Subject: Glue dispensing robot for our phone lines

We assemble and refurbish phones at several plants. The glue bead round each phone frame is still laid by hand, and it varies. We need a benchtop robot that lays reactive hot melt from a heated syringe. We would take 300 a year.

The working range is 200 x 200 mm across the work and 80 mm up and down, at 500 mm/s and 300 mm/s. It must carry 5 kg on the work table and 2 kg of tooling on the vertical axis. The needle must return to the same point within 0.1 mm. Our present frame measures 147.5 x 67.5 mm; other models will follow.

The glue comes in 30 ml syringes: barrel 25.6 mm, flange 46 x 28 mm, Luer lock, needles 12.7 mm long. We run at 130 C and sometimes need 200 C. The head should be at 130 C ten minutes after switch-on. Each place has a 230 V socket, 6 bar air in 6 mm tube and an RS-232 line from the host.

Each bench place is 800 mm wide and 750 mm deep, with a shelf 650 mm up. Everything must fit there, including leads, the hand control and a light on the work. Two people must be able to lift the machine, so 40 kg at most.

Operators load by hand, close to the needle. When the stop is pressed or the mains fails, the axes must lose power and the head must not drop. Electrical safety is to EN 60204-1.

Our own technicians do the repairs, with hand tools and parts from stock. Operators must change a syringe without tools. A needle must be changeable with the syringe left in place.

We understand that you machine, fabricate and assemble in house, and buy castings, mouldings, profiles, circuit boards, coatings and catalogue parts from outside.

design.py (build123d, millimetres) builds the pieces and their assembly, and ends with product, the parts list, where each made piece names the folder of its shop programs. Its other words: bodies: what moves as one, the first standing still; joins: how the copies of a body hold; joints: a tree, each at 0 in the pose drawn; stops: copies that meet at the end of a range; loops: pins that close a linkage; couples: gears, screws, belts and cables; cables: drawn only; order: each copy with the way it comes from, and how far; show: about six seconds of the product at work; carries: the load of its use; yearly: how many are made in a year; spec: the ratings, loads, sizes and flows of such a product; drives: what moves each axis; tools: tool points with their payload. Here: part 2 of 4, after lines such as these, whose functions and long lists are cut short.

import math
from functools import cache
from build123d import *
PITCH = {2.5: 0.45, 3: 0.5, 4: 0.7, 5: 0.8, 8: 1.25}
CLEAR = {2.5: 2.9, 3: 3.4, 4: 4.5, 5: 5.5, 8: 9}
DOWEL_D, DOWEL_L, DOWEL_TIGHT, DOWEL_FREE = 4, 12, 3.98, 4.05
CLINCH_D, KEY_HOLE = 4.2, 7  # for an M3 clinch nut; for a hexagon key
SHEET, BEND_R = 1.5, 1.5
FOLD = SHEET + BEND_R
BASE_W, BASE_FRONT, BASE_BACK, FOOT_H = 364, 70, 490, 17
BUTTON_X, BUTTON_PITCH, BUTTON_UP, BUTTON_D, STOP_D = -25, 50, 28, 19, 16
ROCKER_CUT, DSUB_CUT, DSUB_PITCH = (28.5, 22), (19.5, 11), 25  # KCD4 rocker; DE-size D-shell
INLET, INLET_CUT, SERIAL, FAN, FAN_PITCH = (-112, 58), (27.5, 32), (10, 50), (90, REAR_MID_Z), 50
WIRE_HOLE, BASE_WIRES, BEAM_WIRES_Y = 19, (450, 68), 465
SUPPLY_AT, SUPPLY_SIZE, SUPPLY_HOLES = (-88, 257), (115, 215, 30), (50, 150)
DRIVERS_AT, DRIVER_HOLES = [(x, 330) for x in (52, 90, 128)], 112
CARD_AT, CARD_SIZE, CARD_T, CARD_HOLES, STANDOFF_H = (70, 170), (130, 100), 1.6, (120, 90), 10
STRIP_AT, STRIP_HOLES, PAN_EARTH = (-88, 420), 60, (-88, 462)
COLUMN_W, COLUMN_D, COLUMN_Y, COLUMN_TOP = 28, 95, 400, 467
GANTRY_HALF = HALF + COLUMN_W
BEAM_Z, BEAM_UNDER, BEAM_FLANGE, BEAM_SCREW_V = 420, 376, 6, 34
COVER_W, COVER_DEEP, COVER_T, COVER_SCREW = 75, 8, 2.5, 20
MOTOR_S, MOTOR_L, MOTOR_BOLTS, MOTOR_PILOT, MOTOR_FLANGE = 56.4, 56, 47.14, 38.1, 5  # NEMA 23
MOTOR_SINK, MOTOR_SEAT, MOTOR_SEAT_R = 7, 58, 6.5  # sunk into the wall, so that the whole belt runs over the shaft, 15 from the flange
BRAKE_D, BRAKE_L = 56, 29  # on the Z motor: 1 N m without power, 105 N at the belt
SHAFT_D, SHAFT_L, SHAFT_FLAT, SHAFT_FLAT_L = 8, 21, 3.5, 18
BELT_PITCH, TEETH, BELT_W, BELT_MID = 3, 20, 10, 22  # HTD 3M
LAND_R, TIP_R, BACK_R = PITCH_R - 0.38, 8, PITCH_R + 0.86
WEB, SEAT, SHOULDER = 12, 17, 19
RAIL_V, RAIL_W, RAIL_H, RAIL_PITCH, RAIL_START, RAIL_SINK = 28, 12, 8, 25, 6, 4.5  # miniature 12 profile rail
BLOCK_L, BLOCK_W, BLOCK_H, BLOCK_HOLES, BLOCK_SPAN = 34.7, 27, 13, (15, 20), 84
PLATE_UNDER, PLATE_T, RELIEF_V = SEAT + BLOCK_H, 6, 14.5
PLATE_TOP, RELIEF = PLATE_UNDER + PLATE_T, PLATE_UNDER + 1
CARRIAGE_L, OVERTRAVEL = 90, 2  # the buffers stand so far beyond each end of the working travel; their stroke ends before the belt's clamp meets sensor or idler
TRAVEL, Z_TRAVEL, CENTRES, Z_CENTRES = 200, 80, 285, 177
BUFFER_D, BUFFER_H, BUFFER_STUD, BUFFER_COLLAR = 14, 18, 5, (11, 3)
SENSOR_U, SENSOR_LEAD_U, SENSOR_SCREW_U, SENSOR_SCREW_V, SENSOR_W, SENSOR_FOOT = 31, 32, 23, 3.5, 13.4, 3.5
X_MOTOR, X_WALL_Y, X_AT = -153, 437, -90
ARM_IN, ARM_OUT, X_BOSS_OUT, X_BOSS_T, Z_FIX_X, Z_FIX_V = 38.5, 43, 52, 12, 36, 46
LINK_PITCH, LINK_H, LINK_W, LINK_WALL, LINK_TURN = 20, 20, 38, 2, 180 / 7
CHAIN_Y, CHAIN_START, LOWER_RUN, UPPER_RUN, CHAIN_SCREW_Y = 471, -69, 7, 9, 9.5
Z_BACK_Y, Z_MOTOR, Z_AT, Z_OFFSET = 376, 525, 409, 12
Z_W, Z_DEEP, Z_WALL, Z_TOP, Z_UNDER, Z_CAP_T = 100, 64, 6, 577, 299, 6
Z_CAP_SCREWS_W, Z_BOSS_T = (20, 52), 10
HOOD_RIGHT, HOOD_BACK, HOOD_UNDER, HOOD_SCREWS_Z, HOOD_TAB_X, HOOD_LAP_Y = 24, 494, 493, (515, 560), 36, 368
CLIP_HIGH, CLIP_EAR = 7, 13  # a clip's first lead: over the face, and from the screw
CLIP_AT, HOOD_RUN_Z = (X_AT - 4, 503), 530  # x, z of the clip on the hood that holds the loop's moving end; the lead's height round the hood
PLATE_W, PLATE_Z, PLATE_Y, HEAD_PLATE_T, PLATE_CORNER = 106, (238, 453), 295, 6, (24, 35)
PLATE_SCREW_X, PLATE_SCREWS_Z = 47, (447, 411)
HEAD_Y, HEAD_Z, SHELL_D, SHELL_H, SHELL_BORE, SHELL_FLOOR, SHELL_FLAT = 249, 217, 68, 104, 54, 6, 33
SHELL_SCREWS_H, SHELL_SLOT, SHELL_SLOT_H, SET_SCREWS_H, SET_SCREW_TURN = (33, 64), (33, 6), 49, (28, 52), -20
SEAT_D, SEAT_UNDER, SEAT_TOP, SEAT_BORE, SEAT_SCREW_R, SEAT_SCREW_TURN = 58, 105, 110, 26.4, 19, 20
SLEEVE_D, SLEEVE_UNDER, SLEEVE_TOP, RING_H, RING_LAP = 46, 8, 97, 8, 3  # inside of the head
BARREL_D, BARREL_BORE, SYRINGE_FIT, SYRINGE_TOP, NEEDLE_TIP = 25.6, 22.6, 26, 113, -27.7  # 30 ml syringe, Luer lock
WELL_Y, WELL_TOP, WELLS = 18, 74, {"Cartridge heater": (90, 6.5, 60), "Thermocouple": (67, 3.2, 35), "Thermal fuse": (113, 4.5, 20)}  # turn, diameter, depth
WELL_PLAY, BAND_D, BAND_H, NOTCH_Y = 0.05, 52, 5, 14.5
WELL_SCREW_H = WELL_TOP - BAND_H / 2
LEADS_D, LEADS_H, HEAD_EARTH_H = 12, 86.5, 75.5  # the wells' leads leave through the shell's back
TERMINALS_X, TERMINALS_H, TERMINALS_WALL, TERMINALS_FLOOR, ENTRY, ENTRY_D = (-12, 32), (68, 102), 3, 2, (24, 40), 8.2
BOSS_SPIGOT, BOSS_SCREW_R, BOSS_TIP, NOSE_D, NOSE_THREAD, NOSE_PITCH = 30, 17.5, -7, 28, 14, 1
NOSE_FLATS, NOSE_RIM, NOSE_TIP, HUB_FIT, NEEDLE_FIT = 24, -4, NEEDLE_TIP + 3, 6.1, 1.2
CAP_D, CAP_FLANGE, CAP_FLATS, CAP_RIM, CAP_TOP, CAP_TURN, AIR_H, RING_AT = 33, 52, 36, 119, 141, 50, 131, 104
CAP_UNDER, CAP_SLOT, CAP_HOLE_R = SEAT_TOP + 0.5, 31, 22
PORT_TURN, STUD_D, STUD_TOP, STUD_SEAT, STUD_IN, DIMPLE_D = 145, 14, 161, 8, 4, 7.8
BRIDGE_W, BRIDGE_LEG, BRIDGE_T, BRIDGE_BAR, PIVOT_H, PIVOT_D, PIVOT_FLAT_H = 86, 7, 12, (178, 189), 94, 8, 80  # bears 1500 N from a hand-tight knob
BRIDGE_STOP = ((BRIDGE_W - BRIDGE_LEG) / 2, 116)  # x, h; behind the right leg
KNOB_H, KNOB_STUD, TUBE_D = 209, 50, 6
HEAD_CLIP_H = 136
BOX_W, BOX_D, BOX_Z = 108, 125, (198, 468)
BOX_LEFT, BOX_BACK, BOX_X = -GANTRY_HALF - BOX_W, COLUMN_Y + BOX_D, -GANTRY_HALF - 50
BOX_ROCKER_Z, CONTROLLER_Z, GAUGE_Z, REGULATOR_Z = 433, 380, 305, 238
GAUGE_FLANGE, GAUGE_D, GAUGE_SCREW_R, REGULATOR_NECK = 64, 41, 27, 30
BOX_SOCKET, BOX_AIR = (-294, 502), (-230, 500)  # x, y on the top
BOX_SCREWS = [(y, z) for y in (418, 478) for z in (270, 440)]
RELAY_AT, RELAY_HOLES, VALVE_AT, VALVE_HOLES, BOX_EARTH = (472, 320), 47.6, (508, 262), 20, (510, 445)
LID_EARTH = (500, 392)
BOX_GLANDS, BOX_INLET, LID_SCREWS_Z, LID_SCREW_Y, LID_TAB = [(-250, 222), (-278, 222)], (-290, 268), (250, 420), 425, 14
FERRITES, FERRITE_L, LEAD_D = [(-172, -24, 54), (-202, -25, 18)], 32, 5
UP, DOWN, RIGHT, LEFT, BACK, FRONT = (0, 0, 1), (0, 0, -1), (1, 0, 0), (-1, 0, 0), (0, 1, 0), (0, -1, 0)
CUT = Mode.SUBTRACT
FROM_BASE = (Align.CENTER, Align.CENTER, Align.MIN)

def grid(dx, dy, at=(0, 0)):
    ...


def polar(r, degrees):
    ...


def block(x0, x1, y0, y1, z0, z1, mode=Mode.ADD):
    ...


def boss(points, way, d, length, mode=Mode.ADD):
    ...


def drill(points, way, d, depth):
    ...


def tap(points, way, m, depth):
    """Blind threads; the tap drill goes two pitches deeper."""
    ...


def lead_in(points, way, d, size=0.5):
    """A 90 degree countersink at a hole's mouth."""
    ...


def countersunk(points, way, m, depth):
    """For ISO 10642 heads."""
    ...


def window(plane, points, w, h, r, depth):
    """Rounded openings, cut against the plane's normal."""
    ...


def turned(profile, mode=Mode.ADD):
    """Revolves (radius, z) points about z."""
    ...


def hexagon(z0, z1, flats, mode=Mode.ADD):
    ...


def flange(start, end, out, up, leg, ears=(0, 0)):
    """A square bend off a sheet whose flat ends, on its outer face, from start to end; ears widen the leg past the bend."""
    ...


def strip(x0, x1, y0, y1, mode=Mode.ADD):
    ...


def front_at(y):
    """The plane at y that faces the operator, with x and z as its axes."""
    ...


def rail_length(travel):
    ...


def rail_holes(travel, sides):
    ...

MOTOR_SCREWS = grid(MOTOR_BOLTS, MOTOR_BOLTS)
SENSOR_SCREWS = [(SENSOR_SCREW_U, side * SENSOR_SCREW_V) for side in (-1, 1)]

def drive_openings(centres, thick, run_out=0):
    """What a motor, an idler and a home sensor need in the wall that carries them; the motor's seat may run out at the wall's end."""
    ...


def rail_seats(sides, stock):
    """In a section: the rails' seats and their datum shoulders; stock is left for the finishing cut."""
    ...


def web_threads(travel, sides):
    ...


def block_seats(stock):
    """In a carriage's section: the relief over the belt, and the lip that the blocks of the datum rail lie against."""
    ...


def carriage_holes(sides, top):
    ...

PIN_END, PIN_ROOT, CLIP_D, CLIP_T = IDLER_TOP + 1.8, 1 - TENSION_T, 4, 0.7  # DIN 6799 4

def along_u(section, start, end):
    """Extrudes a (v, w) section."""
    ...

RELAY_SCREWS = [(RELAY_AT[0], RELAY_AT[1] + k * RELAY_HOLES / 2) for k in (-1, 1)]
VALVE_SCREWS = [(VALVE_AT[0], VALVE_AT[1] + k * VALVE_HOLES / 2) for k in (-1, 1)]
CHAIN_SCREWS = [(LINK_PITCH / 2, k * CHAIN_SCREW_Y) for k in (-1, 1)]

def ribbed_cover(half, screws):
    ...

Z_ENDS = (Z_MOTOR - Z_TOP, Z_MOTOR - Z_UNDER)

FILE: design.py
Z_FIXINGS = grid(2 * Z_FIX_V, 2 * Z_FIX_X, (Z_MOTOR - BEAM_Z, Z_OFFSET))
Z_CAP_SCREWS = [(Z_OFFSET + side * (Z_W - Z_WALL) / 2, w) for side in (-1, 1) for w in Z_CAP_SCREWS_W]
Z_FACE_W = Z_BACK_Y - PLATE_Y - HEAD_PLATE_T


@cache
def z_housing_section(stock=0):
    with BuildSketch() as section:
        strip(Z_OFFSET - Z_W / 2, Z_OFFSET + Z_W / 2, -stock, Z_DEEP)
        strip(Z_OFFSET - Z_W / 2 + Z_WALL, Z_OFFSET + Z_W / 2 - Z_WALL, WEB, Z_DEEP, CUT)
        rail_seats((1,), stock)
        with Locations(*[(Z_OFFSET + side * Z_W / 2, w) for side in (-1, 1) for w in (30, 42)]):
            Rectangle(1, 2, mode=CUT)  # style grooves
    return section.sketch


@cache
def make_z_housing():
    with BuildPart() as housing:
        along_u(z_housing_section(), *Z_ENDS)
        drive_openings(Z_CENTRES, WEB)
        web_threads(Z_TRAVEL, (1,))
        drill([(*p, 0) for p in Z_FIXINGS], UP, CLEAR[5], WEB)
        drill([(Z_MOTOR - BEAM_Z + side * Z_FIX_V, Z_OFFSET, 0) for side in (-1, 1)], UP, DOWEL_FREE, WEB)
        drill([(Z_MOTOR - z, Z_OFFSET + HOOD_TAB_X, 0) for z in HOOD_SCREWS_Z], UP, 3, WEB)
        tap([(Z_MOTOR - z, Z_OFFSET - Z_W / 2, Z_BACK_Y - HOOD_LAP_Y) for z in HOOD_SCREWS_Z], BACK, 3, 7)
        for u, way in zip(Z_ENDS, (RIGHT, LEFT)):
            tap([(u, *p) for p in Z_CAP_SCREWS], way, 3, 9)
    return housing.part


@cache
def make_z_cap():
    with BuildPart() as cap:
        with BuildSketch():
            with Locations((0, -Z_DEEP / 2)):
                RectangleRounded(Z_W, Z_DEEP, 2)
        extrude(amount=Z_CAP_T)
        drill([(v - Z_OFFSET, -w, 0) for v, w in Z_CAP_SCREWS], UP, CLEAR[3], Z_CAP_T)
        tap([(side * COVER_SCREW, -Z_DEEP, Z_CAP_T / 2) for side in (-1, 1)], BACK, 3, 7.5)
    return cap.part


@cache
def make_z_cover():
    return ribbed_cover((Z_TOP - Z_UNDER) / 2 + Z_CAP_T, (Z_TOP - Z_UNDER + Z_CAP_T) / 2)


@cache
def z_slide_section(stock=0):
    arm = Z_W / 2 - Z_WALL - 0.7
    with BuildSketch() as section:
        strip(Z_OFFSET - arm, Z_OFFSET + arm, PLATE_UNDER - stock, PLATE_TOP)
        block_seats(stock)
        for side in (-1, 1):
            strip(Z_OFFSET + side * ARM_IN, Z_OFFSET + side * arm, PLATE_TOP, Z_FACE_W)
            strip(Z_OFFSET + side * ARM_IN, Z_OFFSET + side * PLATE_W / 2, Z_FACE_W - Z_BOSS_T, Z_FACE_W + stock)
    return section.sketch


@cache
def make_z_slide():
    with BuildPart() as slide:
        along_u(z_slide_section(), -CARRIAGE_L / 2, CARRIAGE_L / 2)
        carriage_holes((1,), PLATE_TOP)
        drill([(Z_AT - z, Z_OFFSET + side * PLATE_SCREW_X, Z_FACE_W) for z in PLATE_SCREWS_Z for side in (-1, 1)], DOWN, 4, Z_BOSS_T)
    return slide.part


def chain_pins():
    """Where each link of the drag chain starts: x, z, its heading, and its turn from the link before."""
    x, z, heading, pins = CHAIN_START, COLUMN_TOP + LINK_H / 2, 0, []
    for turn in [0] * LOWER_RUN + [LINK_TURN] * 7 + [0] * (UPPER_RUN - 1):
        heading += turn
        pins.append((x, z, heading, turn))
        x, z = x + polar(LINK_PITCH, heading)[0], z + polar(LINK_PITCH, heading)[1]
    return pins


CHAIN_PINS = chain_pins()
HOOD_TOP = CHAIN_PINS[-1][1] + LINK_H / 2 + SHEET
HOOD_CHAIN_SCREWS = [(CHAIN_PINS[-1][0] - x - X_AT, CHAIN_Y + y) for x, y in CHAIN_SCREWS]


@cache
def make_motor_hood():
    """Covers the Z motor and carries the chain's moving end; x from the Z housing's middle."""
    left, right, front, back, leg = -Z_W / 2 - SHEET + FOLD, HOOD_RIGHT - FOLD, Z_BACK_Y + FOLD, HOOD_BACK - FOLD, HOOD_TOP - HOOD_UNDER
    with BuildPart() as hood:
        block(left, right, front, back, HOOD_TOP - SHEET, HOOD_TOP)
        flange((left, front, HOOD_TOP), (left, back, HOOD_TOP), LEFT, DOWN, leg)
        block(left - FOLD, left - BEND_R, HOOD_LAP_Y - 6, front, HOOD_UNDER, HOOD_TOP - 2 * FOLD)
        flange((left, back, HOOD_TOP), (right, back, HOOD_TOP), BACK, DOWN, leg)
        flange((right, front, HOOD_TOP), (right, CHAIN_Y - LINK_W / 2 - 3, HOOD_TOP), RIGHT, DOWN, leg)
        block(right - 2, right, CHAIN_Y - LINK_W / 2 - 3, CHAIN_Y - LINK_W / 2 - 1, HOOD_TOP - SHEET, HOOD_TOP, CUT)  # bend relief
        flange((HOOD_RIGHT - SHEET, front, HOOD_UNDER), (HOOD_RIGHT - SHEET, front, HOOD_TOP - 2 * FOLD), FRONT, RIGHT, 20)
        drill([(*p, HOOD_TOP) for p in HOOD_CHAIN_SCREWS], DOWN, CLINCH_D, SHEET)
        drill([(HOOD_TAB_X, Z_BACK_Y, z) for z in HOOD_SCREWS_Z], BACK, CLEAR[3], SHEET)
        drill([(CLIP_AT[0] - X_AT, HOOD_BACK, CLIP_AT[1])], FRONT, CLINCH_D, SHEET)
        drill([(-Z_W / 2, HOOD_LAP_Y, z) for z in HOOD_SCREWS_Z], LEFT, CLEAR[3], SHEET)
    return hood.part


# ---------------------------------------------------------------- head, about the syringe's axis
PLATE_FRONT = PLATE_Y - HEAD_Y
PLATE_BACK = PLATE_FRONT + HEAD_PLATE_T
PLATE_SCREWS = [(side * PLATE_SCREW_X, z - HEAD_Z) for z in PLATE_SCREWS_Z for side in (-1, 1)]
SET_SCREW_WAY = Vector(*polar(1, SET_SCREW_TURN))
AIR_WAY = Vector(*polar(1, PORT_TURN))


@cache
def make_head_plate():
    half, (low, high), (dx, dz) = PLATE_W / 2, [z - HEAD_Z for z in PLATE_Z], PLATE_CORNER
    with BuildPart() as plate:
        with BuildSketch(front_at(PLATE_BACK)):
            Polygon((dx - half, low), (half - dx, low), (half, low + dz), (half, high), (-half, high), (-half, low + dz), align=None)
        extrude(amount=HEAD_PLATE_T)
        countersunk([(x, PLATE_FRONT, h) for x, h in PLATE_SCREWS], BACK, 4, HEAD_PLATE_T)
        drill([(0, PLATE_FRONT, HEAD_CLIP_H)], BACK, 3, HEAD_PLATE_T)
        drill([(BRIDGE_STOP[0], PLATE_FRONT, BRIDGE_STOP[1])], BACK, 4, HEAD_PLATE_T)
        countersunk([(0, PLATE_BACK, h) for h in SHELL_SCREWS_H], FRONT, 5, HEAD_PLATE_T)
    return plate.part


TERMINALS_MID = (sum(TERMINALS_X) / 2, sum(TERMINALS_H) / 2)
TERMINALS_ROOM = [high - low - 2 * TERMINALS_WALL for low, high in (TERMINALS_X, TERMINALS_H)]
TERMINALS_SLOT, TERMINALS_SLOT_H = (LEADS_D, 22), 82  # over the leads' hole and the earth screw


@cache
def make_head_spacer():
    """Also the head's terminal box: the shell's flat shuts its slot, and the head plate is its lid."""
    with BuildPart() as spacer:
        block(*TERMINALS_X, SHELL_FLAT, PLATE_FRONT, SHELL_SCREWS_H[0] - 8, TERMINALS_H[1])
        window(front_at(SHELL_FLAT + TERMINALS_FLOOR), [TERMINALS_MID], *TERMINALS_ROOM, 3.5, PLATE_FRONT)
        window(front_at(SHELL_FLAT), [(0, TERMINALS_SLOT_H)], *TERMINALS_SLOT, 3.5, TERMINALS_FLOOR)
        drill([(*ENTRY, TERMINALS_H[1])], DOWN, ENTRY_D, 2 * TERMINALS_WALL)
        drill([(0, SHELL_FLAT, h) for h in SHELL_SCREWS_H], BACK, CLEAR[5], PLATE_FRONT - SHELL_FLAT)
    return spacer.part


SHELL_PROFILE = [(22, 0), (SHELL_D / 2 - 1.5, 0), (SHELL_D / 2, 1.5), (SHELL_D / 2, SHELL_H - 1.5), (SHELL_D / 2 - 1.5, SHELL_H), (SHELL_BORE / 2 + 0.5, SHELL_H),
                 (SHELL_BORE / 2, SHELL_H - 0.5), (SHELL_BORE / 2, SHELL_FLOOR), (22, SHELL_FLOOR)]


@cache
def make_heater_shell():
    r, wall = SHELL_D / 2, (SHELL_D - SHELL_BORE) / 2 + 1
    with BuildPart() as shell:
        turned(SHELL_PROFILE)
        block(-r, r, SHELL_FLAT, r, 0, SHELL_H, CUT)
        for side in (-1, 1):
            block(side * SHELL_FLAT, side * r, -r, r, PIVOT_FLAT_H, SHELL_H, CUT)
            drill([(side * r, 0, PIVOT_H)], (-side, 0, 0), 5, wall)
        window(front_at(-r), [(0, SHELL_SLOT_H)], *SHELL_SLOT, 3, r / 2)
        drill([(0, r, h) for h in SHELL_SCREWS_H], FRONT, 5, wall)
        drill([(0, r, HEAD_EARTH_H)], FRONT, 3, wall)
        drill([(0, r, LEADS_H)], FRONT, LEADS_D, wall)
        lead_in([(0, SHELL_FLAT, LEADS_H)], FRONT, LEADS_D)
        drill([SET_SCREW_WAY * r + Vector(0, 0, h) for h in SET_SCREWS_H], -SET_SCREW_WAY, 5, wall)
    return shell.part


RING_IN, RING_OUT = SLEEVE_D / 2 + 0.1, SHELL_BORE / 2 - 0.1
LOWER_RING_PROFILE = [(RING_IN, 0), (RING_OUT - 0.5, 0), (RING_OUT, 0.5), (RING_OUT, RING_H), (RING_IN + 0.5, RING_H), (RING_IN, RING_H - 0.5)]
RING_UNDER, RING_LIP = SLEEVE_TOP - RING_LAP, RING_OUT - 1  # the lip clears the pivot screws' tips
UPPER_RING_PROFILE = [(RING_IN + 0.5, RING_UNDER), (RING_LIP, RING_UNDER), (RING_LIP, SLEEVE_TOP), (RING_OUT, SLEEVE_TOP + 1), (RING_OUT, SHELL_H), (SEAT_D / 2, SHELL_H), (SEAT_D / 2, SEAT_UNDER),
                      (SEAT_BORE / 2, SEAT_UNDER), (SEAT_BORE / 2, SLEEVE_TOP), (RING_IN, SLEEVE_TOP), (RING_IN, RING_UNDER + 0.5)]
SEAT_SCREWS = [polar(SEAT_SCREW_R, SEAT_SCREW_TURN + turn) for turn in (0, 180)]


@cache
def make_lower_ring():
    with BuildPart() as ring:
        turned(LOWER_RING_PROFILE)
    return ring.part


@cache
def make_upper_ring():
    """Roofs the wells and their leads, and keeps the sleeve's heat from the seat and the air cap."""
    with BuildPart() as ring:
        turned(UPPER_RING_PROFILE)
        drill([(*p, SLEEVE_TOP) for p in SEAT_SCREWS], UP, CLEAR[3], SEAT_UNDER - SLEEVE_TOP)
    return ring.part


SEAT_PROFILE = [(SEAT_BORE / 2, SEAT_UNDER), (SEAT_D / 2, SEAT_UNDER), (SEAT_D / 2, SEAT_TOP - 0.5), (SEAT_D / 2 - 0.5, SEAT_TOP), (SEAT_BORE / 2 + 0.5, SEAT_TOP), (SEAT_BORE / 2, SEAT_TOP - 0.5)]


@cache
def make_seat_plate():
    """A plain face, on which the syringe's flange seats at any turn."""
    with BuildPart() as seat:
        turned(SEAT_PROFILE)
        countersunk([(*p, SEAT_TOP) for p in SEAT_SCREWS], DOWN, 3, SEAT_TOP - SEAT_UNDER)
    return seat.part


SLEEVE_PROFILE = [(BOSS_SPIGOT / 2, SLEEVE_UNDER), (SLEEVE_D / 2 - 0.5, SLEEVE_UNDER), (SLEEVE_D / 2, SLEEVE_UNDER + 0.5), (SLEEVE_D / 2, WELL_TOP - BAND_H), (BAND_D / 2, WELL_TOP - BAND_H),
                  (BAND_D / 2, WELL_TOP), (SLEEVE_D / 2, WELL_TOP), (SLEEVE_D / 2, SLEEVE_TOP - 0.5), (SLEEVE_D / 2 - 0.5, SLEEVE_TOP), (SYRINGE_FIT / 2 + 0.5, SLEEVE_TOP),
                  (SYRINGE_FIT / 2, SLEEVE_TOP - 0.5), (SYRINGE_FIT / 2, SLEEVE_UNDER + 2.2), (BOSS_SPIGOT / 2, SLEEVE_UNDER + 2.2)]


def well_r(turn):
    return WELL_Y / math.sin(math.radians(turn))


@cache
def make_heat_sleeve():
    """Its three wells open in a notch at the back, inside the shell."""
    with BuildPart() as sleeve:
        turned(SLEEVE_PROFILE)
        block(-BAND_D / 2, BAND_D / 2, NOTCH_Y, BAND_D / 2, WELL_TOP, SLEEVE_TOP, CUT)
        for turn, d, length in WELLS.values():
            drill([(*polar(well_r(turn), turn), WELL_TOP)], DOWN, d + WELL_PLAY, length)
            drill([(*polar(BAND_D / 2, turn), WELL_SCREW_H)], polar(-1, turn), 2.5, BAND_D / 2 - well_r(turn))
        tap([(side * BOSS_SCREW_R, 0, SLEEVE_UNDER) for side in (-1, 1)], UP, 3, 7)
        tap([(*p, SLEEVE_TOP) for p in SEAT_SCREWS], DOWN, 3, 8)
    return sleeve.part


BOSS_FLANGE, COLLAR_FIT, THREAD_R, THREAD_RELIEF = SLEEVE_UNDER - 5, 10.4, NOSE_THREAD / 2, 1.6 * NOSE_PITCH
BOSS_PROFILE = [(COLLAR_FIT / 2, BOSS_TIP), (THREAD_R - 0.6, BOSS_TIP), (THREAD_R, BOSS_TIP + 0.6), (THREAD_R, -THREAD_RELIEF), (THREAD_R - 0.7, -THREAD_RELIEF), (THREAD_R - 0.7, 0), (THREAD_R, 0),
                (NOSE_D / 2, 0), (NOSE_D / 2, BOSS_FLANGE), (21, BOSS_FLANGE), (21, SLEEVE_UNDER), (BOSS_SPIGOT / 2 - 0.03, SLEEVE_UNDER), (BOSS_SPIGOT / 2 - 0.03, SLEEVE_UNDER + 1.6),
                (BOSS_SPIGOT / 2 - 0.43, SLEEVE_UNDER + 2), (13.2, SLEEVE_UNDER + 2), (13.2, SLEEVE_UNDER), (COLLAR_FIT / 2, 1.4)]


@cache
def make_nozzle_boss():
    """It ends with the syringe's Luer collar, so that 6 mm of the needle's hub are bare once the nut is off."""
    with BuildPart() as nozzle:
        turned(BOSS_PROFILE)
        drill([(side * BOSS_SCREW_R, 0, BOSS_FLANGE) for side in (-1, 1)], UP, CLEAR[3], SLEEVE_UNDER - BOSS_FLANGE)
    return nozzle.part


NOSE_TAPPED, NOSE_DRILLED, HUB_END, NOSE_R = -8.5, -10, -13.5, 9
FUNNEL_END = HUB_END - (HUB_FIT - NEEDLE_FIT) / 2
NOSE_PROFILE = [(THREAD_R, 0), (NOSE_D / 2, 0), (NOSE_D / 2, NOSE_RIM), (NOSE_R, -9), (NOSE_R, -17), (1.3, NOSE_TIP), (NEEDLE_FIT / 2, NOSE_TIP), (NEEDLE_FIT / 2, FUNNEL_END), (HUB_FIT / 2, HUB_END),
                (HUB_FIT / 2, NOSE_DRILLED), (THREAD_R - NOSE_PITCH / 2, NOSE_DRILLED), (THREAD_R - NOSE_PITCH / 2, NOSE_TAPPED), (THREAD_R, NOSE_TAPPED)]


@cache
def make_nozzle_nut():
    """Drawn up against the hot boss, it wraps hub and needle to 3 mm from the tip; a funnel leads the needle in."""
    with BuildPart() as nut:
        turned(NOSE_PROFILE)
        for side in (-1, 1):
            block(-NOSE_D / 2, NOSE_D / 2, side * NOSE_FLATS / 2, side * NOSE_D, NOSE_TIP, 0, CUT)
    return nut.part


PLUG_R, PLUG_END, GROOVE_R, GROOVE_W = BARREL_BORE / 2 - 0.15, 99, 9.65, 2.7  # for an O-ring 19 x 2
CAP_PROFILE = [(0, PLUG_END), (PLUG_R - 0.8, PLUG_END), (PLUG_R, PLUG_END + 1.5), (PLUG_R, RING_AT - GROOVE_W / 2), (GROOVE_R, RING_AT - GROOVE_W / 2), (GROOVE_R, RING_AT + GROOVE_W / 2),
               (PLUG_R, RING_AT + GROOVE_W / 2), (PLUG_R, CAP_UNDER), (CAP_FLANGE / 2, CAP_UNDER), (CAP_FLANGE / 2, CAP_RIM), (CAP_D / 2, CAP_RIM), (CAP_D / 2, CAP_TOP - 1),
               (CAP_D / 2 - 1, CAP_TOP), (0, CAP_TOP)]
AIR_BORE, AIR_SEAT, FLATS_TURN = 3.5, CAP_D / 2 - 1.5, CAP_TURN + 180 - PORT_TURN


@cache
def make_air_cap():
    """Two lips under its flange straddle the syringe's."""
    port = (-CAP_D / 2, 0, AIR_H)
    with BuildPart() as cap:
        turned(CAP_PROFILE)
        with Locations(*[Rot(0, 0, FLATS_TURN) * Pos(0, side * CAP_FLATS, CAP_RIM) for side in (-1, 1)]):
            Box(CAP_FLANGE, CAP_FLATS, CAP_FLATS, mode=CUT)
        with BuildSketch(Plane.XY.offset(CAP_UNDER)):
            Rectangle(CAP_SLOT, CAP_FLANGE, rotation=FLATS_TURN)
            Circle(PLUG_R, mode=CUT)
        extrude(amount=SYRINGE_TOP - CAP_UNDER, mode=CUT)
        drill([(*polar(CAP_HOLE_R, FLATS_TURN + turn), CAP_RIM) for turn in (30, 210)], DOWN, 3.2, CAP_RIM - CAP_UNDER)
        drill([(0, 0, PLUG_END)], UP, AIR_BORE, AIR_H - PLUG_END)
        drill([(0, 0, CAP_TOP)], DOWN, STUD_SEAT, STUD_IN + 1)
        drill([port], RIGHT, 12, CAP_D / 2 - AIR_SEAT)
        drill([port], RIGHT, 5, 7)
        drill([port], RIGHT, 5 - PITCH[5], CAP_D / 2 + 3)
    return cap.part


STUD_PROFILE = [(0, CAP_TOP - STUD_IN), (STUD_SEAT / 2 - 0.385, CAP_TOP - STUD_IN), (STUD_SEAT / 2 + 0.015, CAP_TOP - STUD_IN + 0.4), (STUD_SEAT / 2 + 0.015, CAP_TOP),
                (STUD_D / 2, CAP_TOP),
                (STUD_D / 2, STUD_TOP - 4), (STUD_D / 2 - 2.5, STUD_TOP), (DIMPLE_D / 2, STUD_TOP), (0, STUD_TOP - DIMPLE_D / 2)]


@cache
def make_thrust_stud():
    """Its spigot is knurled, to stay in the warm cap; the knob's screw centres itself in the dimple."""
    with BuildPart() as stud:
        turned(STUD_PROFILE)
        drill([(0, -STUD_D / 2, STUD_TOP - 8)], BACK, 4.2, STUD_D)
    return stud.part


@cache
def make_bridge():
    half, inner, foot, pad = BRIDGE_W / 2, BRIDGE_W / 2 - BRIDGE_LEG, PIVOT_H - 7, SHELL_FLAT + 0.15
    with BuildPart() as bridge:
        with BuildSketch(Plane.XZ) as outline:
            Polygon((0, BRIDGE_BAR[0]), (inner, BRIDGE_BAR[0]), (inner, SHELL_H + 6), (pad, SHELL_H), (pad, foot), (half, foot), (half, BRIDGE_BAR[1]), (0, BRIDGE_BAR[1]), align=None)
            mirror(about=Plane.YZ)
            fillet([v for v in outline.vertices() if abs(v.X) > 1 and v.Y > SHELL_H + 1], 4.2)
        extrude(amount=BRIDGE_T / 2, both=True)
        drill([(0, 0, BRIDGE_BAR[1])], DOWN, 5, BRIDGE_BAR[1] - BRIDGE_BAR[0])
        for side in (-1, 1):
            drill([(side * half, 0, PIVOT_H)], (-side, 0, 0), PIVOT_D, half - pad)
    return bridge.part


BUSH_R, BUSH_L = (PIVOT_D - 0.06) / 2, BRIDGE_W / 2 - SHELL_FLAT + 0.1
BUSH_PROFILE = [(2.55, 0), (BUSH_R, 0), (BUSH_R, BUSH_L), (2.55, BUSH_L)]


@cache
def make_pivot_bush():
    """Clamped to the shell by its screw; the bridge turns on it."""
    with BuildPart() as bush:
        turned(BUSH_PROFILE)
    return bush.part


# ---------------------------------------------------------------- side box
GAUGE_SCREWS = [(BOX_X + polar(GAUGE_SCREW_R, a)[0], GAUGE_Z + polar(GAUGE_SCREW_R, a)[1]) for a in (90, 210, 330)]
LID_SCREW_X = BOX_LEFT + LID_TAB - 5

@cache
def make_side_box():
    """A deep tray, open to the left; front and back overlap top and bottom at the corners."""
    x, y0, y1, z0, z1 = -GANTRY_HALF, COLUMN_Y + FOLD, BOX_BACK - FOLD, BOX_Z[0] + FOLD, BOX_Z[1] - FOLD
    face, leg = front_at(COLUMN_Y), BOX_W - SHEET
    with BuildPart() as box:
        block(x - SHEET, x, y0, y1, z0, z1)
        for y, out in ((y0, FRONT), (y1, BACK)):
            flange((x, y, z0), (x, y, z1), out, LEFT, leg, (FOLD, FOLD))
        for z, out in ((z0, DOWN), (z1, UP)):
            flange((x, y0, z), (x, y1, z), out, LEFT, leg, (BEND_R - 0.2, BEND_R - 0.2))
        window(face, [(BOX_X, BOX_ROCKER_Z)], *ROCKER_CUT, 0.5, SHEET)
        window(face, [(BOX_X, CONTROLLER_Z)], 45.3, 45.3, 0.5, SHEET)  # DIN 43700, 48 x 48
        for points, d in (([(BOX_X, GAUGE_Z)], GAUGE_D + 0.6), ([(BOX_X, REGULATOR_Z)], REGULATOR_NECK + 0.4), (GAUGE_SCREWS, CLINCH_D)):
            drill([(px, COLUMN_Y, z) for px, z in points], BACK, d, SHEET)
        for points, d in ((BOX_GLANDS + [BOX_INLET], 12.3), ([(LID_SCREW_X, z) for z in LID_SCREWS_Z], CLEAR[3])):
            drill([(px, BOX_BACK, z) for px, z in points], FRONT, d, SHEET)
        drill([(*BOX_SOCKET, BOX_Z[1])], DOWN, 16.2, SHEET)  # GX16
        drill([(*BOX_AIR, BOX_Z[1])], DOWN, 12.3, SHEET)
        drill([(LID_SCREW_X, LID_SCREW_Y, BOX_Z[0])], UP, CLEAR[3], SHEET)
        drill([(x, *p) for p in BOX_SCREWS + RELAY_SCREWS + [BOX_EARTH]], LEFT, CLEAR[4], SHEET)
        drill([(x, *p) for p in VALVE_SCREWS], LEFT, CLINCH_D, SHEET)
    return box.part


@cache
def make_box_lid():
    """Lies on the box's open side; two tabs go inside it."""
    y1, z0 = BOX_BACK - SHEET - FOLD, BOX_Z[0] + SHEET + FOLD
    tall, wide = (LID_SCREWS_Z[0] - 15, LID_SCREWS_Z[1] + 15), (LID_SCREW_Y - 15, LID_SCREW_Y + 15)
    with BuildPart() as lid:
        block(BOX_LEFT, BOX_LEFT + SHEET, COLUMN_Y, BOX_BACK, *BOX_Z)
        block(BOX_LEFT, BOX_LEFT + SHEET, y1, BOX_BACK, tall[0] - 2, tall[1] + 2, CUT)
        block(BOX_LEFT, BOX_LEFT + SHEET, wide[0] - 2, wide[1] + 2, BOX_Z[0], z0, CUT)
        flange((BOX_LEFT, y1, tall[0]), (BOX_LEFT, y1, tall[1]), BACK, RIGHT, LID_TAB)
        flange((BOX_LEFT, wide[0], z0), (BOX_LEFT, wide[1], z0), DOWN, RIGHT, LID_TAB)
        drill([(LID_SCREW_X, BOX_BACK - SHEET, z) for z in LID_SCREWS_Z], FRONT, CLINCH_D, SHEET)
        drill([(LID_SCREW_X, LID_SCREW_Y, BOX_Z[0] + SHEET)], UP, CLINCH_D, SHEET)
        drill([(BOX_LEFT, *LID_EARTH)], RIGHT, CLEAR[4], SHEET)
    return lid.part


@cache
def make_motion_card():
    with BuildPart() as card:
        with BuildSketch():
            Rectangle(*CARD_SIZE)
        extrude(amount=CARD_T)
        drill([(*p, 0) for p in grid(*CARD_HOLES)], UP, 3.2, CARD_T)
    return card.part


# ---------------------------------------------------------------- standard parts
ORIGIN = [(0, 0, 0)]


def shank(m, length, top=0):
    turned([(0, top), (m / 2, top), (m / 2, 0.12 * m - length), (0.38 * m, -length), (0, -length)])


@cache
def make_screw(standard, m, length):
    with BuildPart() as screw:
        if standard == "ISO4762":
            d, key = {2.5: (4.5, 2), 3: (5.5, 2.5), 4: (7, 3), 5: (8.5, 4)}[m]
            turned([(0, 0), (d / 2, 0), (d / 2, 0.9 * m), (d / 2 - 0.1 * m, m), (0, m)])
            hexagon(0.45 * m, m, key, CUT)
        elif standard == "ISO7380":
            d, k = 1.9 * m, 0.55 * m
            turned([(0, 0), (d / 2, 0), (d / 2, 0.15 * k), (0.45 * d, 0.42 * k), (0.35 * d, 0.76 * k), (0.22 * d, k), (0, k)])
            hexagon(0.3 * k, k, {3: 2, 4: 2.5, 5: 3}[m], CUT)
        elif standard == "ISO10642":
            turned([(0, 0), (1.12 * m, 0), (m / 2, -0.62 * m), (0, -0.62 * m)])
        shank(m, length)
        if standard in ("ISO10642", "ISO4026"):
            hexagon(-0.4 * m, 0, m / 2 if standard == "ISO4026" else {3: 2, 4: 2.5, 5: 3}[m], CUT)
    return screw.part


@cache
def make_nut(m, flats, height):
    with BuildPart() as nut:
        hexagon(0, height, flats)
        drill(ORIGIN, UP, m, height)
    return nut.part


@cache
def make_ring(bore, d, length):
    with BuildPart() as ring:
        boss(ORIGIN, UP, d, length)
        if bore:
            drill(ORIGIN, UP, bore, length)
    return ring.part


@cache
def make_dowel():
    r = DOWEL_D / 2
    with BuildPart() as dowel:
        turned([(0, 0), (r - 0.3, 0), (r, 0.6), (r, DOWEL_L - 0.6), (r - 0.3, DOWEL_L), (0, DOWEL_L)])
    return dowel.part


@cache
def make_e_clip():
    with BuildPart() as clip:
        boss(ORIGIN, UP, 9, CLIP_T)
        drill(ORIGIN, UP, CLIP_D, CLIP_T)
        block(0, 5, -1.67, 1.67, 0, CLIP_T, CUT)
    return clip.part


@cache
def make_o_ring():
    with BuildPart() as ring:
        Torus(10.5, 1)
    return ring.part


@cache
def make_clinch_nut():
    with BuildPart() as nut:
        turned([(1.5, -0.9), (CLINCH_D / 2, -0.9), (CLINCH_D / 2, 0), (3.15, 0), (3.15, 1.5), (1.5, 1.5)])
    return nut.part


@cache
def make_bridge_stop():
    with BuildPart() as post:
        hexagon(0, PLATE_FRONT - BRIDGE_T / 2, 7)
        shank(4, HEAD_PLATE_T)
    return post.part


@cache
def make_lead_bush():
    with BuildPart() as bush:
        turned([(TUBE_D / 2, -TERMINALS_WALL - 1), (ENTRY_D / 2, -TERMINALS_WALL - 1), (ENTRY_D / 2, 0), (5.5, 0), (5.5, 2), (4, 8), (TUBE_D / 2, 8)])
    return bush.part


# ---------------------------------------------------------------- bought drive parts
@cache
def make_motor(brake=False):
    half = MOTOR_S / 2
    with BuildPart() as motor:
        block(-half, half, -half, half, -MOTOR_L, 0)
        chamfer(motor.edges().filter_by(Axis.Z), 4)
        with Locations(*[(x, y, -MOTOR_L) for x, y in grid(MOTOR_S, MOTOR_S)]):
            Box(19, 19, MOTOR_L - MOTOR_FLANGE, align=FROM_BASE, mode=CUT)
        boss(ORIGIN, UP, MOTOR_PILOT, 1.6)
        drill([(0, 0, 1.6)], DOWN, SHAFT_D + 0.2, 12)
        drill([(*p, 0) for p in MOTOR_SCREWS], DOWN, 5.1, MOTOR_FLANGE)
        block(half, half + 6, -8, 8, 3 - MOTOR_L, 12 - MOTOR_L)  # keyed socket
        if brake:
            boss([(0, 0, -MOTOR_L)], DOWN, BRAKE_D, BRAKE_L)
    return motor.part


@cache
def make_motor_shaft():
    with BuildPart() as shaft:
        turned([(0, -10), (SHAFT_D / 2, -10), (SHAFT_D / 2, SHAFT_L - 0.5), (SHAFT_D / 2 - 0.5, SHAFT_L), (0, SHAFT_L)])
        block(SHAFT_FLAT, SHAFT_D, -SHAFT_D, SHAFT_D, SHAFT_L - SHAFT_FLAT_L, SHAFT_L, CUT)
    return shaft.part


PULLEY_HUB, PULLEY_UNDER, PULLEY_SCREW_W = 9, MOTOR_SINK + 2, MOTOR_SINK + 5.5


@cache
def make_pulley():
    under, top = BELT_MID - BELT_W / 2 - 0.5, BELT_MID + BELT_W / 2 + 0.5
    with BuildPart() as pulley:
        turned([(SHAFT_D / 2, PULLEY_UNDER), (PULLEY_HUB, PULLEY_UNDER), (PULLEY_HUB, under - 1), (12, under - 1), (12, under), (LAND_R, under), (LAND_R, top), (12, top), (12, top + 1), (SHAFT_D / 2, top + 1)])
        with BuildSketch(Plane.XY.offset(under)):
            with PolarLocations(LAND_R, TEETH):
                Polygon((-1.27, -0.55), (0.1, -1.15), (0.1, 1.15), (-1.27, 0.55), align=None)
        extrude(amount=top - under, mode=CUT)
        for way in (RIGHT, BACK):
            drill([(0, 0, PULLEY_SCREW_W)], way, 4, PULLEY_HUB)
    return pulley.part


@cache
def make_belt(centres):
    """Cut from the roll; its ends butt in the clamp."""
    tooth, run = [(LAND_R, -0.9), (TIP_R, -0.4), (TIP_R, 0.4), (LAND_R, 0.9)], range(0, centres + 1, BELT_PITCH)
    bend = [360 / TEETH * k for k in range(1, TEETH // 2)]
    teeth = [(u, 90) for u in run[::-1]] + [(0, 90 + a) for a in bend] + [(u, 270) for u in run] + [(centres, 270 + a) for a in bend]
    with BuildPart() as belt:
        with BuildSketch(Plane.XY.offset(BELT_MID - BELT_W / 2)):
            with Locations((centres / 2, 0)):
                SlotCenterToCenter(centres, 2 * BACK_R)
            add(Face(Wire.make_polygon([Vector(*p).rotate(Axis.Z, turn) + Vector(u, 0) for u, turn in teeth for p in tooth])), mode=CUT)
        extrude(amount=BELT_W)
    return belt.part


def rail_section(play):
    w, waist, h = RAIL_W / 2 + play, RAIL_W / 2 - 1 + play, RAIL_H + play
    with BuildSketch() as section:
        Polygon((0, 0), (w, 0), (w, 3.6), (waist, 4.6), (waist, 5.4), (w, 6.4), (w, h - 0.4), (w - 0.4, h), (0, h), align=None)
        mirror(about=Plane.YZ)
    return section.sketch


@cache
def make_rail(travel):
    with BuildPart() as rail:
        along_u(rail_section(0), RAIL_START, RAIL_START + rail_length(travel))
        holes = [(u, 0, RAIL_H) for u, _ in rail_holes(travel, (1,))]
        drill(holes, DOWN, 3.5, RAIL_H)
        drill(holes, DOWN, 6, RAIL_SINK)
    return rail.part


@cache
def make_ball_block():
    with BuildPart() as runner:
        block(-11, 11, -BLOCK_W / 2, BLOCK_W / 2, 3, BLOCK_H)
        block(-BLOCK_L / 2, BLOCK_L / 2, 0.4 - BLOCK_W / 2, BLOCK_W / 2 - 0.4, 3, BLOCK_H - 0.5)  # end caps and wipers
        extrude(Plane.YZ * rail_section(0.05), BLOCK_L, both=True, mode=CUT)
        drill([(*p, BLOCK_H) for p in grid(*BLOCK_HOLES)], DOWN, 3, 3.8)
    return runner.part


@cache
def make_buffer():
    """A steel stop pin in a urethane sleeve; its collar stands on the seat and keeps the stud from bending."""
    d, h = BUFFER_COLLAR
    with BuildPart() as buffer:
        boss(ORIGIN, UP, d, h)
        boss([(0, 0, h)], UP, BUFFER_D, BUFFER_H - h)
        hexagon(BUFFER_H - 3, BUFFER_H, 3, CUT)
        shank(5, BUFFER_STUD)
    return buffer.part


@cache
def make_home_sensor():
    half = SENSOR_W / 2
    with BuildPart() as sensor:
        block(SENSOR_SCREW_U - 3, SENSOR_U + 3, -half, half, 0, SENSOR_FOOT)
        block(SENSOR_U - 3, SENSOR_U + 3, -half, half, 0, 13)
        block(SENSOR_U - 3, SENSOR_U + 3, -2.5, 2.5, 4.5, 13, CUT)
        drill([(*p, 0) for p in SENSOR_SCREWS], UP, CLEAR[2.5], SENSOR_FOOT)
    return sensor.part


# ---------------------------------------------------------------- drag chain
@cache
def make_chain_link(end=False, divider=False):
    """Pinned at the origin, running along x; it bends toward +z. The end links have screw holes and no inner bar; every second link has a divider."""
    r, mid, half = LINK_H / 2, LINK_PITCH / 2, LINK_W / 2
    with BuildPart() as link:
        for side in (-1, 1):
            for y, own, other in ((half - LINK_WALL / 2, 0, LINK_PITCH), (half - 1.5 * LINK_WALL - 0.15, LINK_PITCH, 0)):
                with BuildSketch(front_at(side * y)):
                    with Locations((own, 0)):
                        Circle(r - 0.6)
                    strip(own, mid + math.copysign(3.5, other - own), -r, r)
                    with Locations((other, 0)):
                        Circle(r + 0.2, mode=CUT)
                extrude(amount=LINK_WALL / 2, both=True)
            drill([(0, side * half, 0)], (0, -side, 0), 6.2, LINK_WALL)
            boss([(LINK_PITCH, side * half, 0)], (0, -side, 0), 6, 2 * LINK_WALL)
        clear = half - 2 * LINK_WALL - 0.4
        for side, length in ((-1, 16.5), (1, 12))[:1 if end else 2]:
            block(mid - 3.5, mid + 3.5, -half, half, side * r, side * (r - LINK_WALL))
            block(mid - length / 2, mid + length / 2, -clear, clear, side * r, side * (r - LINK_WALL))
        if divider:
            block(mid - 3, mid + 3, -0.8, 0.8, -r, r)
        if end:
            boss([(*p, -r) for p in CHAIN_SCREWS], UP, 7, 4.5)
            drill([(*p, -r) for p in CHAIN_SCREWS], UP, CLEAR[3], 4.5)
    return link.part


# ---------------------------------------------------------------- panel parts: the panel's face is z = 0
def panel_nut_at(place, thick=SHEET):
    return place * Pos(0, 0, -thick) * Rot(180, 0, 0)


def snap_in(w, h, depth):
    """A body behind the panel, with a sprung barb at each end."""
    block(-w / 2, w / 2, -h / 2, h / 2, -depth, 0)
    for side in (-1, 1):
        block(side * (w / 2 - 2.2), side * (w / 2 - 1), -h / 2, h / 2, 1 - depth / 2, 0, CUT)
        with BuildSketch(Plane.XZ) as barb:
            Polygon((side * w / 2, -SHEET - 0.05), (side * (w / 2 + 0.55), -SHEET - 0.05), (side * w / 2, -SHEET - 4), align=None)
        extrude(barb.sketch, 4, both=True)


@cache
def make_rocker_case():
    with BuildPart() as case:
        snap_in(ROCKER_CUT[0] - 0.2, ROCKER_CUT[1] - 0.4, 18)
        block(-15.5, 15.5, -12.5, 12.5, 0, 2.5)
        chamfer(case.edges().group_by(Axis.Z)[-1], 0.8)
        block(-11, 11, -8.5, 8.5, 0.5, 2.5, CUT)
        for x, y in grid(14, 11):
            block(x - 0.4, x + 0.4, y - 3, y + 3, -26, -18)  # 6.3 mm tabs
    return case.part


@cache
def make_rocker_key():
    with BuildPart() as key:
        with BuildSketch(Plane.XZ):
            Polygon((-10.9, 0.5), (10.9, 0.5), (10.9, 2.8), (0, 3.6), (-9.5, 7), (-10.9, 6.5), align=None)
        extrude(amount=8.4, both=True)
    return key.part


@cache
def make_push_button(lit=False):
    r = BUTTON_D / 2
    with BuildPart() as button:
        turned([(0, 1.9), (6.5, 1.9), (6.5, 1.2), (8 if lit else 6.9, 1.2), (8 if lit else 6.9, 1.8), (9.3, 1.8), (11, 0.4), (11, 0), (r, 0), (r, -18), (r - 1.5, -18), (r - 1.5, -29), (0, -29)])
        for x in (-4, 4):
            block(x - 0.25, x + 0.25, -1.4, 1.4, -35, -29)
    return button.part


@cache
def make_stop_body():
    r = STOP_D / 2
    with BuildPart() as body:
        turned([(0, 10), (7, 10), (7, 5), (10.5, 4), (10.5, 0), (r, 0), (r, -16), (r - 0.6, -16), (r - 0.6, -32), (0, -32)])
        for x, y in grid(7, 6):
            block(x - 0.25, x + 0.25, y - 1.4, y + 1.4, -38, -32)
    return body.part


@cache
def make_stop_mushroom():
    with BuildPart() as head:
        with BuildSketch(Plane.XZ):
            with BuildLine():
                Polyline((14.5, 17), (14.5, 13), (13, 11.5), (9, 10), (0, 10), (0, 21.5))
                ThreePointArc((0, 21.5), (8, 20.3), (14.5, 17))
            make_face()
        revolve(axis=Axis.Z)
    return head.part


def d_shell(w, h, z0, z1, mode=Mode.ADD):
    with BuildSketch(Plane.XY.offset(z0)) as shell:
        Trapezoid(w, h, 80, rotation=180)
        fillet(shell.vertices(), 2)
    extrude(shell.sketch, z1 - z0, mode=mode)


DSUB_POSTS = [(k * DSUB_PITCH / 2, 0) for k in (-1, 1)]


@cache
def make_dsub_socket(nine=False):
    with BuildPart() as socket:
        with BuildSketch():
            RectangleRounded(31, 12.5, 1.5)
        extrude(amount=1)
        d_shell(17, 8, 1, 7)
        d_shell(18.5, 10, -8, 0)
        if nine:
            drill([(2.77 * k, 1.42, 7) for k in (-2, -1, 0, 1, 2)] + [(2.77 * k, -1.42, 7) for k in (-1.5, -0.5, 0.5, 1.5)], DOWN, 1, 3)
        else:
            drill([(x + (y != 0) * 0.6 - 0.6 * (y == 0), y, 7) for x in (-4.6, -2.3, 0, 2.3, 4.6) for y in (-2, 0, 2)], DOWN, 1, 3)
        drill([(*p, 0) for p in DSUB_POSTS], UP, 3.1, 1)
    return socket.part


@cache
def make_jack_post():
    with BuildPart() as post:
        hexagon(0, 5, 4.7)
        shank(3, 6)
        drill([(0, 0, 5)], DOWN, 2.5, 4)
    return post.part


@cache
def make_dsub_plug():
    """Its mating face is z = 0, the hood stands toward +z."""
    with BuildPart() as plug:
        with BuildSketch(Plane.XZ):
            Polygon((-17, 0), (17, 0), (17, 14), (9, 16), (8, 34), (-8, 34), (-9, 16), (-17, 14), align=None)
        extrude(amount=7.5, both=True)
        fillet(plug.edges().filter_by(Axis.Y), 1.5)
        turned([(0, 34), (6.5, 34), (4.8, 48), (0, 48)])
        boss([(*p, 14) for p in DSUB_POSTS], UP, 3.5, 12)
        boss([(*p, 24) for p in DSUB_POSTS], UP, 6.5, 18)
        boss([(*p, 0) for p in DSUB_POSTS], DOWN, 2.5, 4)
        d_shell(17, 8, -5, 0)
    return plug.part


@cache
def make_mains_inlet():
    with BuildPart() as inlet:
        snap_in(INLET_CUT[0] - 0.2, INLET_CUT[1] - 0.4, 22)
        block(-15.5, 15.5, -18, 18, 0, 3)
        window(Plane.XY.offset(3), [(0, 6)], 21, 16, 3, 17)
        window(Plane.XY.offset(3), [(0, -10.5)], 22, 8, 1, 1)  # fuse drawer
        for x, y in ((-7, 4), (7, 4), (0, 8)):
            block(x - 1, x + 1, y - 2, y + 2, -30, -1)
    return inlet.part


@cache
def make_gland():
    with BuildPart() as gland:
        turned([(3.3, -8), (6, -8), (6, 5.5), (8, 5.5), (8, 17), (6, 22), (3.3, 22)])
        hexagon(0, 3.5, 15)
        drill(ORIGIN, UP, 6.6, 4)
    return gland.part


@cache
def make_controller():
    with BuildPart() as case:
        block(-24, 24, -24, 24, 0, 8)
        chamfer(case.edges().group_by(Axis.Z)[-1], 1.2)
        block(-20.5, 20.5, -8, 20.5, 7.4, 8, CUT)
        block(-20.5, 20.5, -18, -10, 7.4, 8, CUT)
        with Locations((-3, 6, 7.4)):
            with GridLocations(6.5, 13, 4, 2):
                Box(5.6, 10, 0.6, mode=CUT)  # two rows of digits
        drill([(15.5, y, 7.4) for y in (-3, 3, 9, 15)], DOWN, 2, 0.3)  # signal lamps
        block(-22.3, 22.3, -22.3, 22.3, -84, 0)
        add(make_controller_face(), mode=CUT)
        with Locations((0, 0, -84)):
            with GridLocations(35, 6.6, 2, 6):
                Box(9.6, 5.4, 8, mode=CUT)  # screw terminals
    return case.part


@cache
def make_controller_face():
    """The strip of four keys under the display."""
    with BuildPart() as face:
        block(-21.5, 21.5, -19, -9, 6.4, 7.4)
        block(-20.5, 20.5, -18, -10, 7.4, 7.7)
        boss([(x, -14, 7.7) for x in range(-15, 16, 10)], UP, 5.6, 0.8)
    return face.part


@cache
def make_controller_clamp():
    with BuildPart() as clamp:
        block(-24, 24, -24, 24, -SHEET - 10, -SHEET)
        block(-22.3, 22.3, -22.3, 22.3, -SHEET - 10, -SHEET, CUT)
    return clamp.part


@cache
def make_gauge():
    r = GAUGE_D / 2
    with BuildPart() as gauge:
        turned([(0, 1), (r - 1.5, 1), (r - 1.5, 1.5), (r - 2.3, 1.5), (r - 2.3, 5), (r + 0.5, 5), (r + 1.5, 2), (GAUGE_FLANGE / 2 - 0.5, 2), (GAUGE_FLANGE / 2, 0), (r, 0), (r, -20), (7, -20), (7, -28), (5, -28), (5, -42), (0, -42)])
        turned([(0, 1), (0.6, 1), (0.6, 2.3), (1.2, 2.3), (1.2, 2.8), (0, 2.8)])  # the pointer's arbor
        drill([(x - BOX_X, z - GAUGE_Z, 0) for x, z in GAUGE_SCREWS], UP, CLEAR[3], 2)
    return gauge.part


@cache
def make_gauge_dial():
    with BuildPart() as dial:
        with BuildSketch(Plane.XY.offset(1)):
            Circle(GAUGE_D / 2 - 1.5)
            Circle(0.6, mode=CUT)
            with PolarLocations(15.5, 21, -45, 270, endpoint=True):
                Rectangle(2, 0.4, mode=CUT)
            with PolarLocations(14.5, 11, -45, 270, endpoint=True):
                Rectangle(4, 0.7, mode=CUT)
        extrude(amount=0.5)
    return dial.part


@cache
def make_gauge_pointer():
    with BuildPart() as pointer:
        with BuildSketch(Plane.XY.offset(1.5)):
            Circle(2)
            Polygon((-1, -5), (1, -5), (0.2, 13), (-0.2, 13), align=None, rotation=135)
            Circle(0.6, mode=CUT)
        extrude(amount=0.8)
    return pointer.part


@cache
def make_regulator():
    with BuildPart() as body:
        block(-20, 20, -20, 20, -SHEET - 38, -SHEET)
        chamfer(body.edges().filter_by(Axis.Z), 4)
        boss([(0, 0, -SHEET)], UP, REGULATOR_NECK, 11)
        hexagon(11 - SHEET, 14, 12)  # the adjusting screw, which the knob is snapped over
        boss([(0, 0, 14)], UP, 16, 2)
        for way in (LEFT, UP, BACK):  # push-in ports: supply, outlet, gauge
            boss([(0, 0, -27)], DOWN if way == UP else way, 12, 24 if way == UP else 32)
    return body.part


def fluted(d, z0, z1, count, flute):
    boss([(0, 0, z0)], UP, d, z1 - z0)
    with Locations((0, 0, z0)):
        with PolarLocations(d / 2 + flute / 5, count):
            Cylinder(flute / 2, z1 - z0, align=FROM_BASE, mode=CUT)


@cache
def make_regulator_knob():
    with BuildPart() as knob:
        fluted(28, 16, 35, 12, 3)
        turned([(0, 11 - SHEET), (14, 11 - SHEET), (14, 16), (12.5, 16), (12.5, 35), (11.5, 37), (0, 37)])
        add(make_regulator(), mode=CUT)
    return knob.part


@cache
def make_regulator_nut():
    with BuildPart() as nut:
        fluted(38, 0, 7, 12, 3)
        drill(ORIGIN, UP, REGULATOR_NECK, 7)
    return nut.part


@cache
def make_gx_socket():
    with BuildPart() as socket:
        turned([(0, 1), (6.2, 1), (6.2, 7.5), (8, 7.5), (8, 1.5), (9.5, 1.5), (9.5, 0), (8, 0), (8, -8), (5, -8), (5, -13), (0, -13)])
    return socket.part


@cache
def make_gx_plug():
    with BuildPart() as plug:
        fluted(19, 2, 10, 24, 1.2)
        drill([(0, 0, 2)], UP, 16, 5.5)
        turned([(0, 2), (6, 2), (6, 10), (7.5, 10), (7, 27), (5, 28), (5, 36), (0, 36)])
        block(-7.5, 7.5, -2.5, 2.5, 30, 35)  # cord grip
    return plug.part


@cache
def make_gx_coupler():
    """A mated pair of GX16 line connectors."""
    with BuildPart() as pair:
        fluted(19, -7, 2, 24, 1.2)
        turned([(0, -31), (5, -31), (5, -24), (7, -23), (7.5, -7), (7.5, 2), (9.5, 2), (9.5, 5), (8, 5), (7.5, 22), (5, 23), (5, 31), (0, 31)])
        for z in (-30, 25):
            block(-7.5, 7.5, -2.5, 2.5, z, z + 5)
    return pair.part


@cache
def make_fitting(thread, flats, under, height):
    with BuildPart() as fitting:
        hexagon(0, height, flats)
        boss(ORIGIN, DOWN, thread, under)
        drill([(0, 0, -under)], UP, 2.5, under + height)
        drill([(0, 0, 2)], UP, TUBE_D, height)
        add(make_release_ring(height, flats), mode=CUT)
    return fitting.part


@cache
def make_release_ring(height, d):
    """Its collet is caught in the fitting."""
    r = TUBE_D / 2
    with BuildPart() as ring:
        turned([(r, height - 4), (r + 1.4, height - 4), (r + 1.4, height - 2), (r + 0.7, height - 2), (r + 0.7, height + 2), (d / 2, height + 2), (d / 2, height + 4), (r, height + 4)])
    return ring.part


@cache
def make_cable_clip(leads):
    """Grips leads that run along x; the screw is at the origin."""
    y = -CLIP_EAR - (leads - 1) * TUBE_D / 2
    with BuildPart() as clip:
        with BuildSketch(Plane.YZ):
            strip(y, 5, 0, 2.4)
            with Locations((y, CLIP_HIGH)):
                RectangleRounded(leads * TUBE_D + 5, 2 * CLIP_HIGH, 5)
                SlotOverall(leads * TUBE_D, TUBE_D, mode=CUT) if leads > 1 else Circle(TUBE_D / 2, mode=CUT)
        extrude(amount=5, both=True)
        drill(ORIGIN, UP, CLEAR[3], 2.4)
    return clip.part


@cache
def make_wire_bush(wall):
    """Four barbed fingers catch behind the wall."""
    r = WIRE_HOLE / 2 - 0.1
    with BuildPart() as bush:
        turned([(r - 0.8, -wall - 2), (r - 0.2, -wall - 2), (r + 0.5, -wall - 0.1), (r, -wall - 0.1), (r, 0), (r + 1.5, 0), (r + 1.5, 1), (r, 1), (r - 0.8, 0.2)])
        with Locations((0, 0, -wall - 2)):
            with PolarLocations(r, 4, 45):
                Box(5, 2.5, wall + 2, align=FROM_BASE, mode=CUT)
    return bush.part


@cache
def make_cable_tie():
    with BuildPart() as tie:
        with BuildSketch():
            SlotCenterToCenter(TUBE_D, TUBE_D + 2.2)
            strip(-2, 2, TUBE_D / 2, TUBE_D / 2 + 4.5)
            strip(-0.5, 0.5, TUBE_D / 2, TUBE_D / 2 + 8)
            SlotCenterToCenter(TUBE_D, TUBE_D, mode=CUT)
        extrude(amount=1.25, both=True)
    return tie.part


@cache
def make_ferrite():
    with BuildPart() as bead:
        turned([(LEAD_D / 2, 0), (9, 0), (9, FERRITE_L), (LEAD_D / 2, FERRITE_L)])
        fillet([e for e in bead.edges().filter_by(GeomType.CIRCLE) if e.radius > LEAD_D], 4)
    return bead.part


# ---------------------------------------------------------------- bought units inside
@cache
def make_power_supply():
    w, d, h = SUPPLY_SIZE
    with BuildPart() as supply:
        block(-w / 2, w / 2, -d / 2, d / 2, 0, h)
        with Locations((0, d / 2 - 7, h)):
            with GridLocations(9.5, 0, 9, 1):
                Box(8, 14, 24, mode=CUT)  # L, N, PE, three of 0 V, three of 24 V
        window(Plane.XY.offset(h), [(x, y) for x in range(-40, 41, 10) for y in (-55, 25)], 4, 60, 2, 2)
        drill([(*p, 0) for p in grid(*SUPPLY_HOLES)], UP, 4, 6)
    return supply.part


DRIVER_H = 76


@cache
def make_stepper_driver():
    with BuildPart() as driver:
        block(-16.5, 16.5, -59, 59, 0, 3)
        block(-16.5, 16.5, -51, 51, 0, DRIVER_H - 10)
        for z in range(8, 60, 8):
            block(-16.5, -9, -51, 51, z, z + 5, CUT)  # fins
        for y0, y1 in ((-46, -22), (12, 46)):  # signal plug; supply and motor plug
            block(-2, 12, y0, y1, DRIVER_H - 10, DRIVER_H)
        drill([(0, k * DRIVER_HOLES / 2, 0) for k in (-1, 1)], UP, CLEAR[3], 3)
    return driver.part


@cache
def make_terminal_strip():
    with BuildPart() as bar:
        block(-35, 35, -11, 11, 0, 4)
        block(-25, 25, -11, 11, 0, 16)
        with Locations((0, 0, 16)):
            with GridLocations(12, 0, 4, 1):
                Box(10, 22, 12, mode=CUT)
        drill([(k * STRIP_HOLES / 2, 0, 0) for k in (-1, 1)], UP, CLEAR[3], 4)
    return bar.part


@cache
def make_fan():
    with BuildPart() as fan:
        with BuildSketch():
            RectangleRounded(60, 60, 4)
            Circle(28.5, mode=CUT)
        extrude(amount=25)
        boss(ORIGIN, UP, 26, 22)
        with Locations((0, 0, 1.5)):
            with PolarLocations(20.5, 4, 45):
                Box(17, 2.5, 3)
        with Locations(*[Rot(0, 0, 360 / 7 * k) * Pos(19.5, 0, 13) * Rot(40, 0, 0) for k in range(7)]):
            Box(15, 13, 1)
        drill([(*p, 0) for p in grid(FAN_PITCH, FAN_PITCH)], UP, 4, 25)
    return fan.part


@cache
def make_solid_state_relay():
    with BuildPart() as relay:
        block(-22.5, 22.5, -30, 30, 0, 23)
        window(Plane.XY.offset(23), [(0, -27), (0, 27)], 10, 16, 4, 20)
        window(Plane.XY.offset(23), grid(28, 46), 11, 11, 1, 5)
        drill([(0, k * RELAY_HOLES / 2, 0) for k in (-1, 1)], UP, CLEAR[4], 3)
    return relay.part


@cache
def make_solenoid_valve():
    with BuildPart() as valve:
        block(-11, 11, -16, 16, 0, 18.5)
        block(-11, 11, 18, 48, 0, 22)  # coil
        boss([(0, 16, 11)], BACK, 9, 2)
        boss([(0, -16, 10)], FRONT, 12, 13)  # supply
        boss([(0, 0, 18)], UP, 11, 13)  # outlet
        drill([(0, k * VALVE_HOLES / 2, 0) for k in (-1, 1)], UP, CLEAR[3], 18.5)
        drill([(11, 8, 10)], LEFT, 4, 5)  # vent
    return valve.part


@cache
def make_foot():
    with BuildPart() as foot:
        turned([(0, -FOOT_H), (17, -FOOT_H), (19, 2 - FOOT_H), (20, -9), (20, -2), (18, 0), (4, 0), (4, 12), (3.2, 13), (0, 13)])
    return foot.part


# ---------------------------------------------------------------- bought parts of the head
@cache
def make_syringe():
    r, bore, top = BARREL_D / 2, BARREL_BORE / 2, SYRINGE_TOP
    with BuildPart() as syringe:
        with BuildSketch(Plane.XY.offset(SEAT_TOP)):
            RectangleRounded(28, 46, 8)
        extrude(amount=top - SEAT_TOP)
        turned([(0, top), (r, top), (r, 9), (5, 2), (5, -7), (0, -7)])
        turned([(0, top), (bore + 0.4, top), (bore, top - 1), (bore, 10), (1.2, 2), (1.2, -7), (0, -7)], CUT)
        drill([(0, 0, -7)], UP, 6, 5)
    return syringe.part
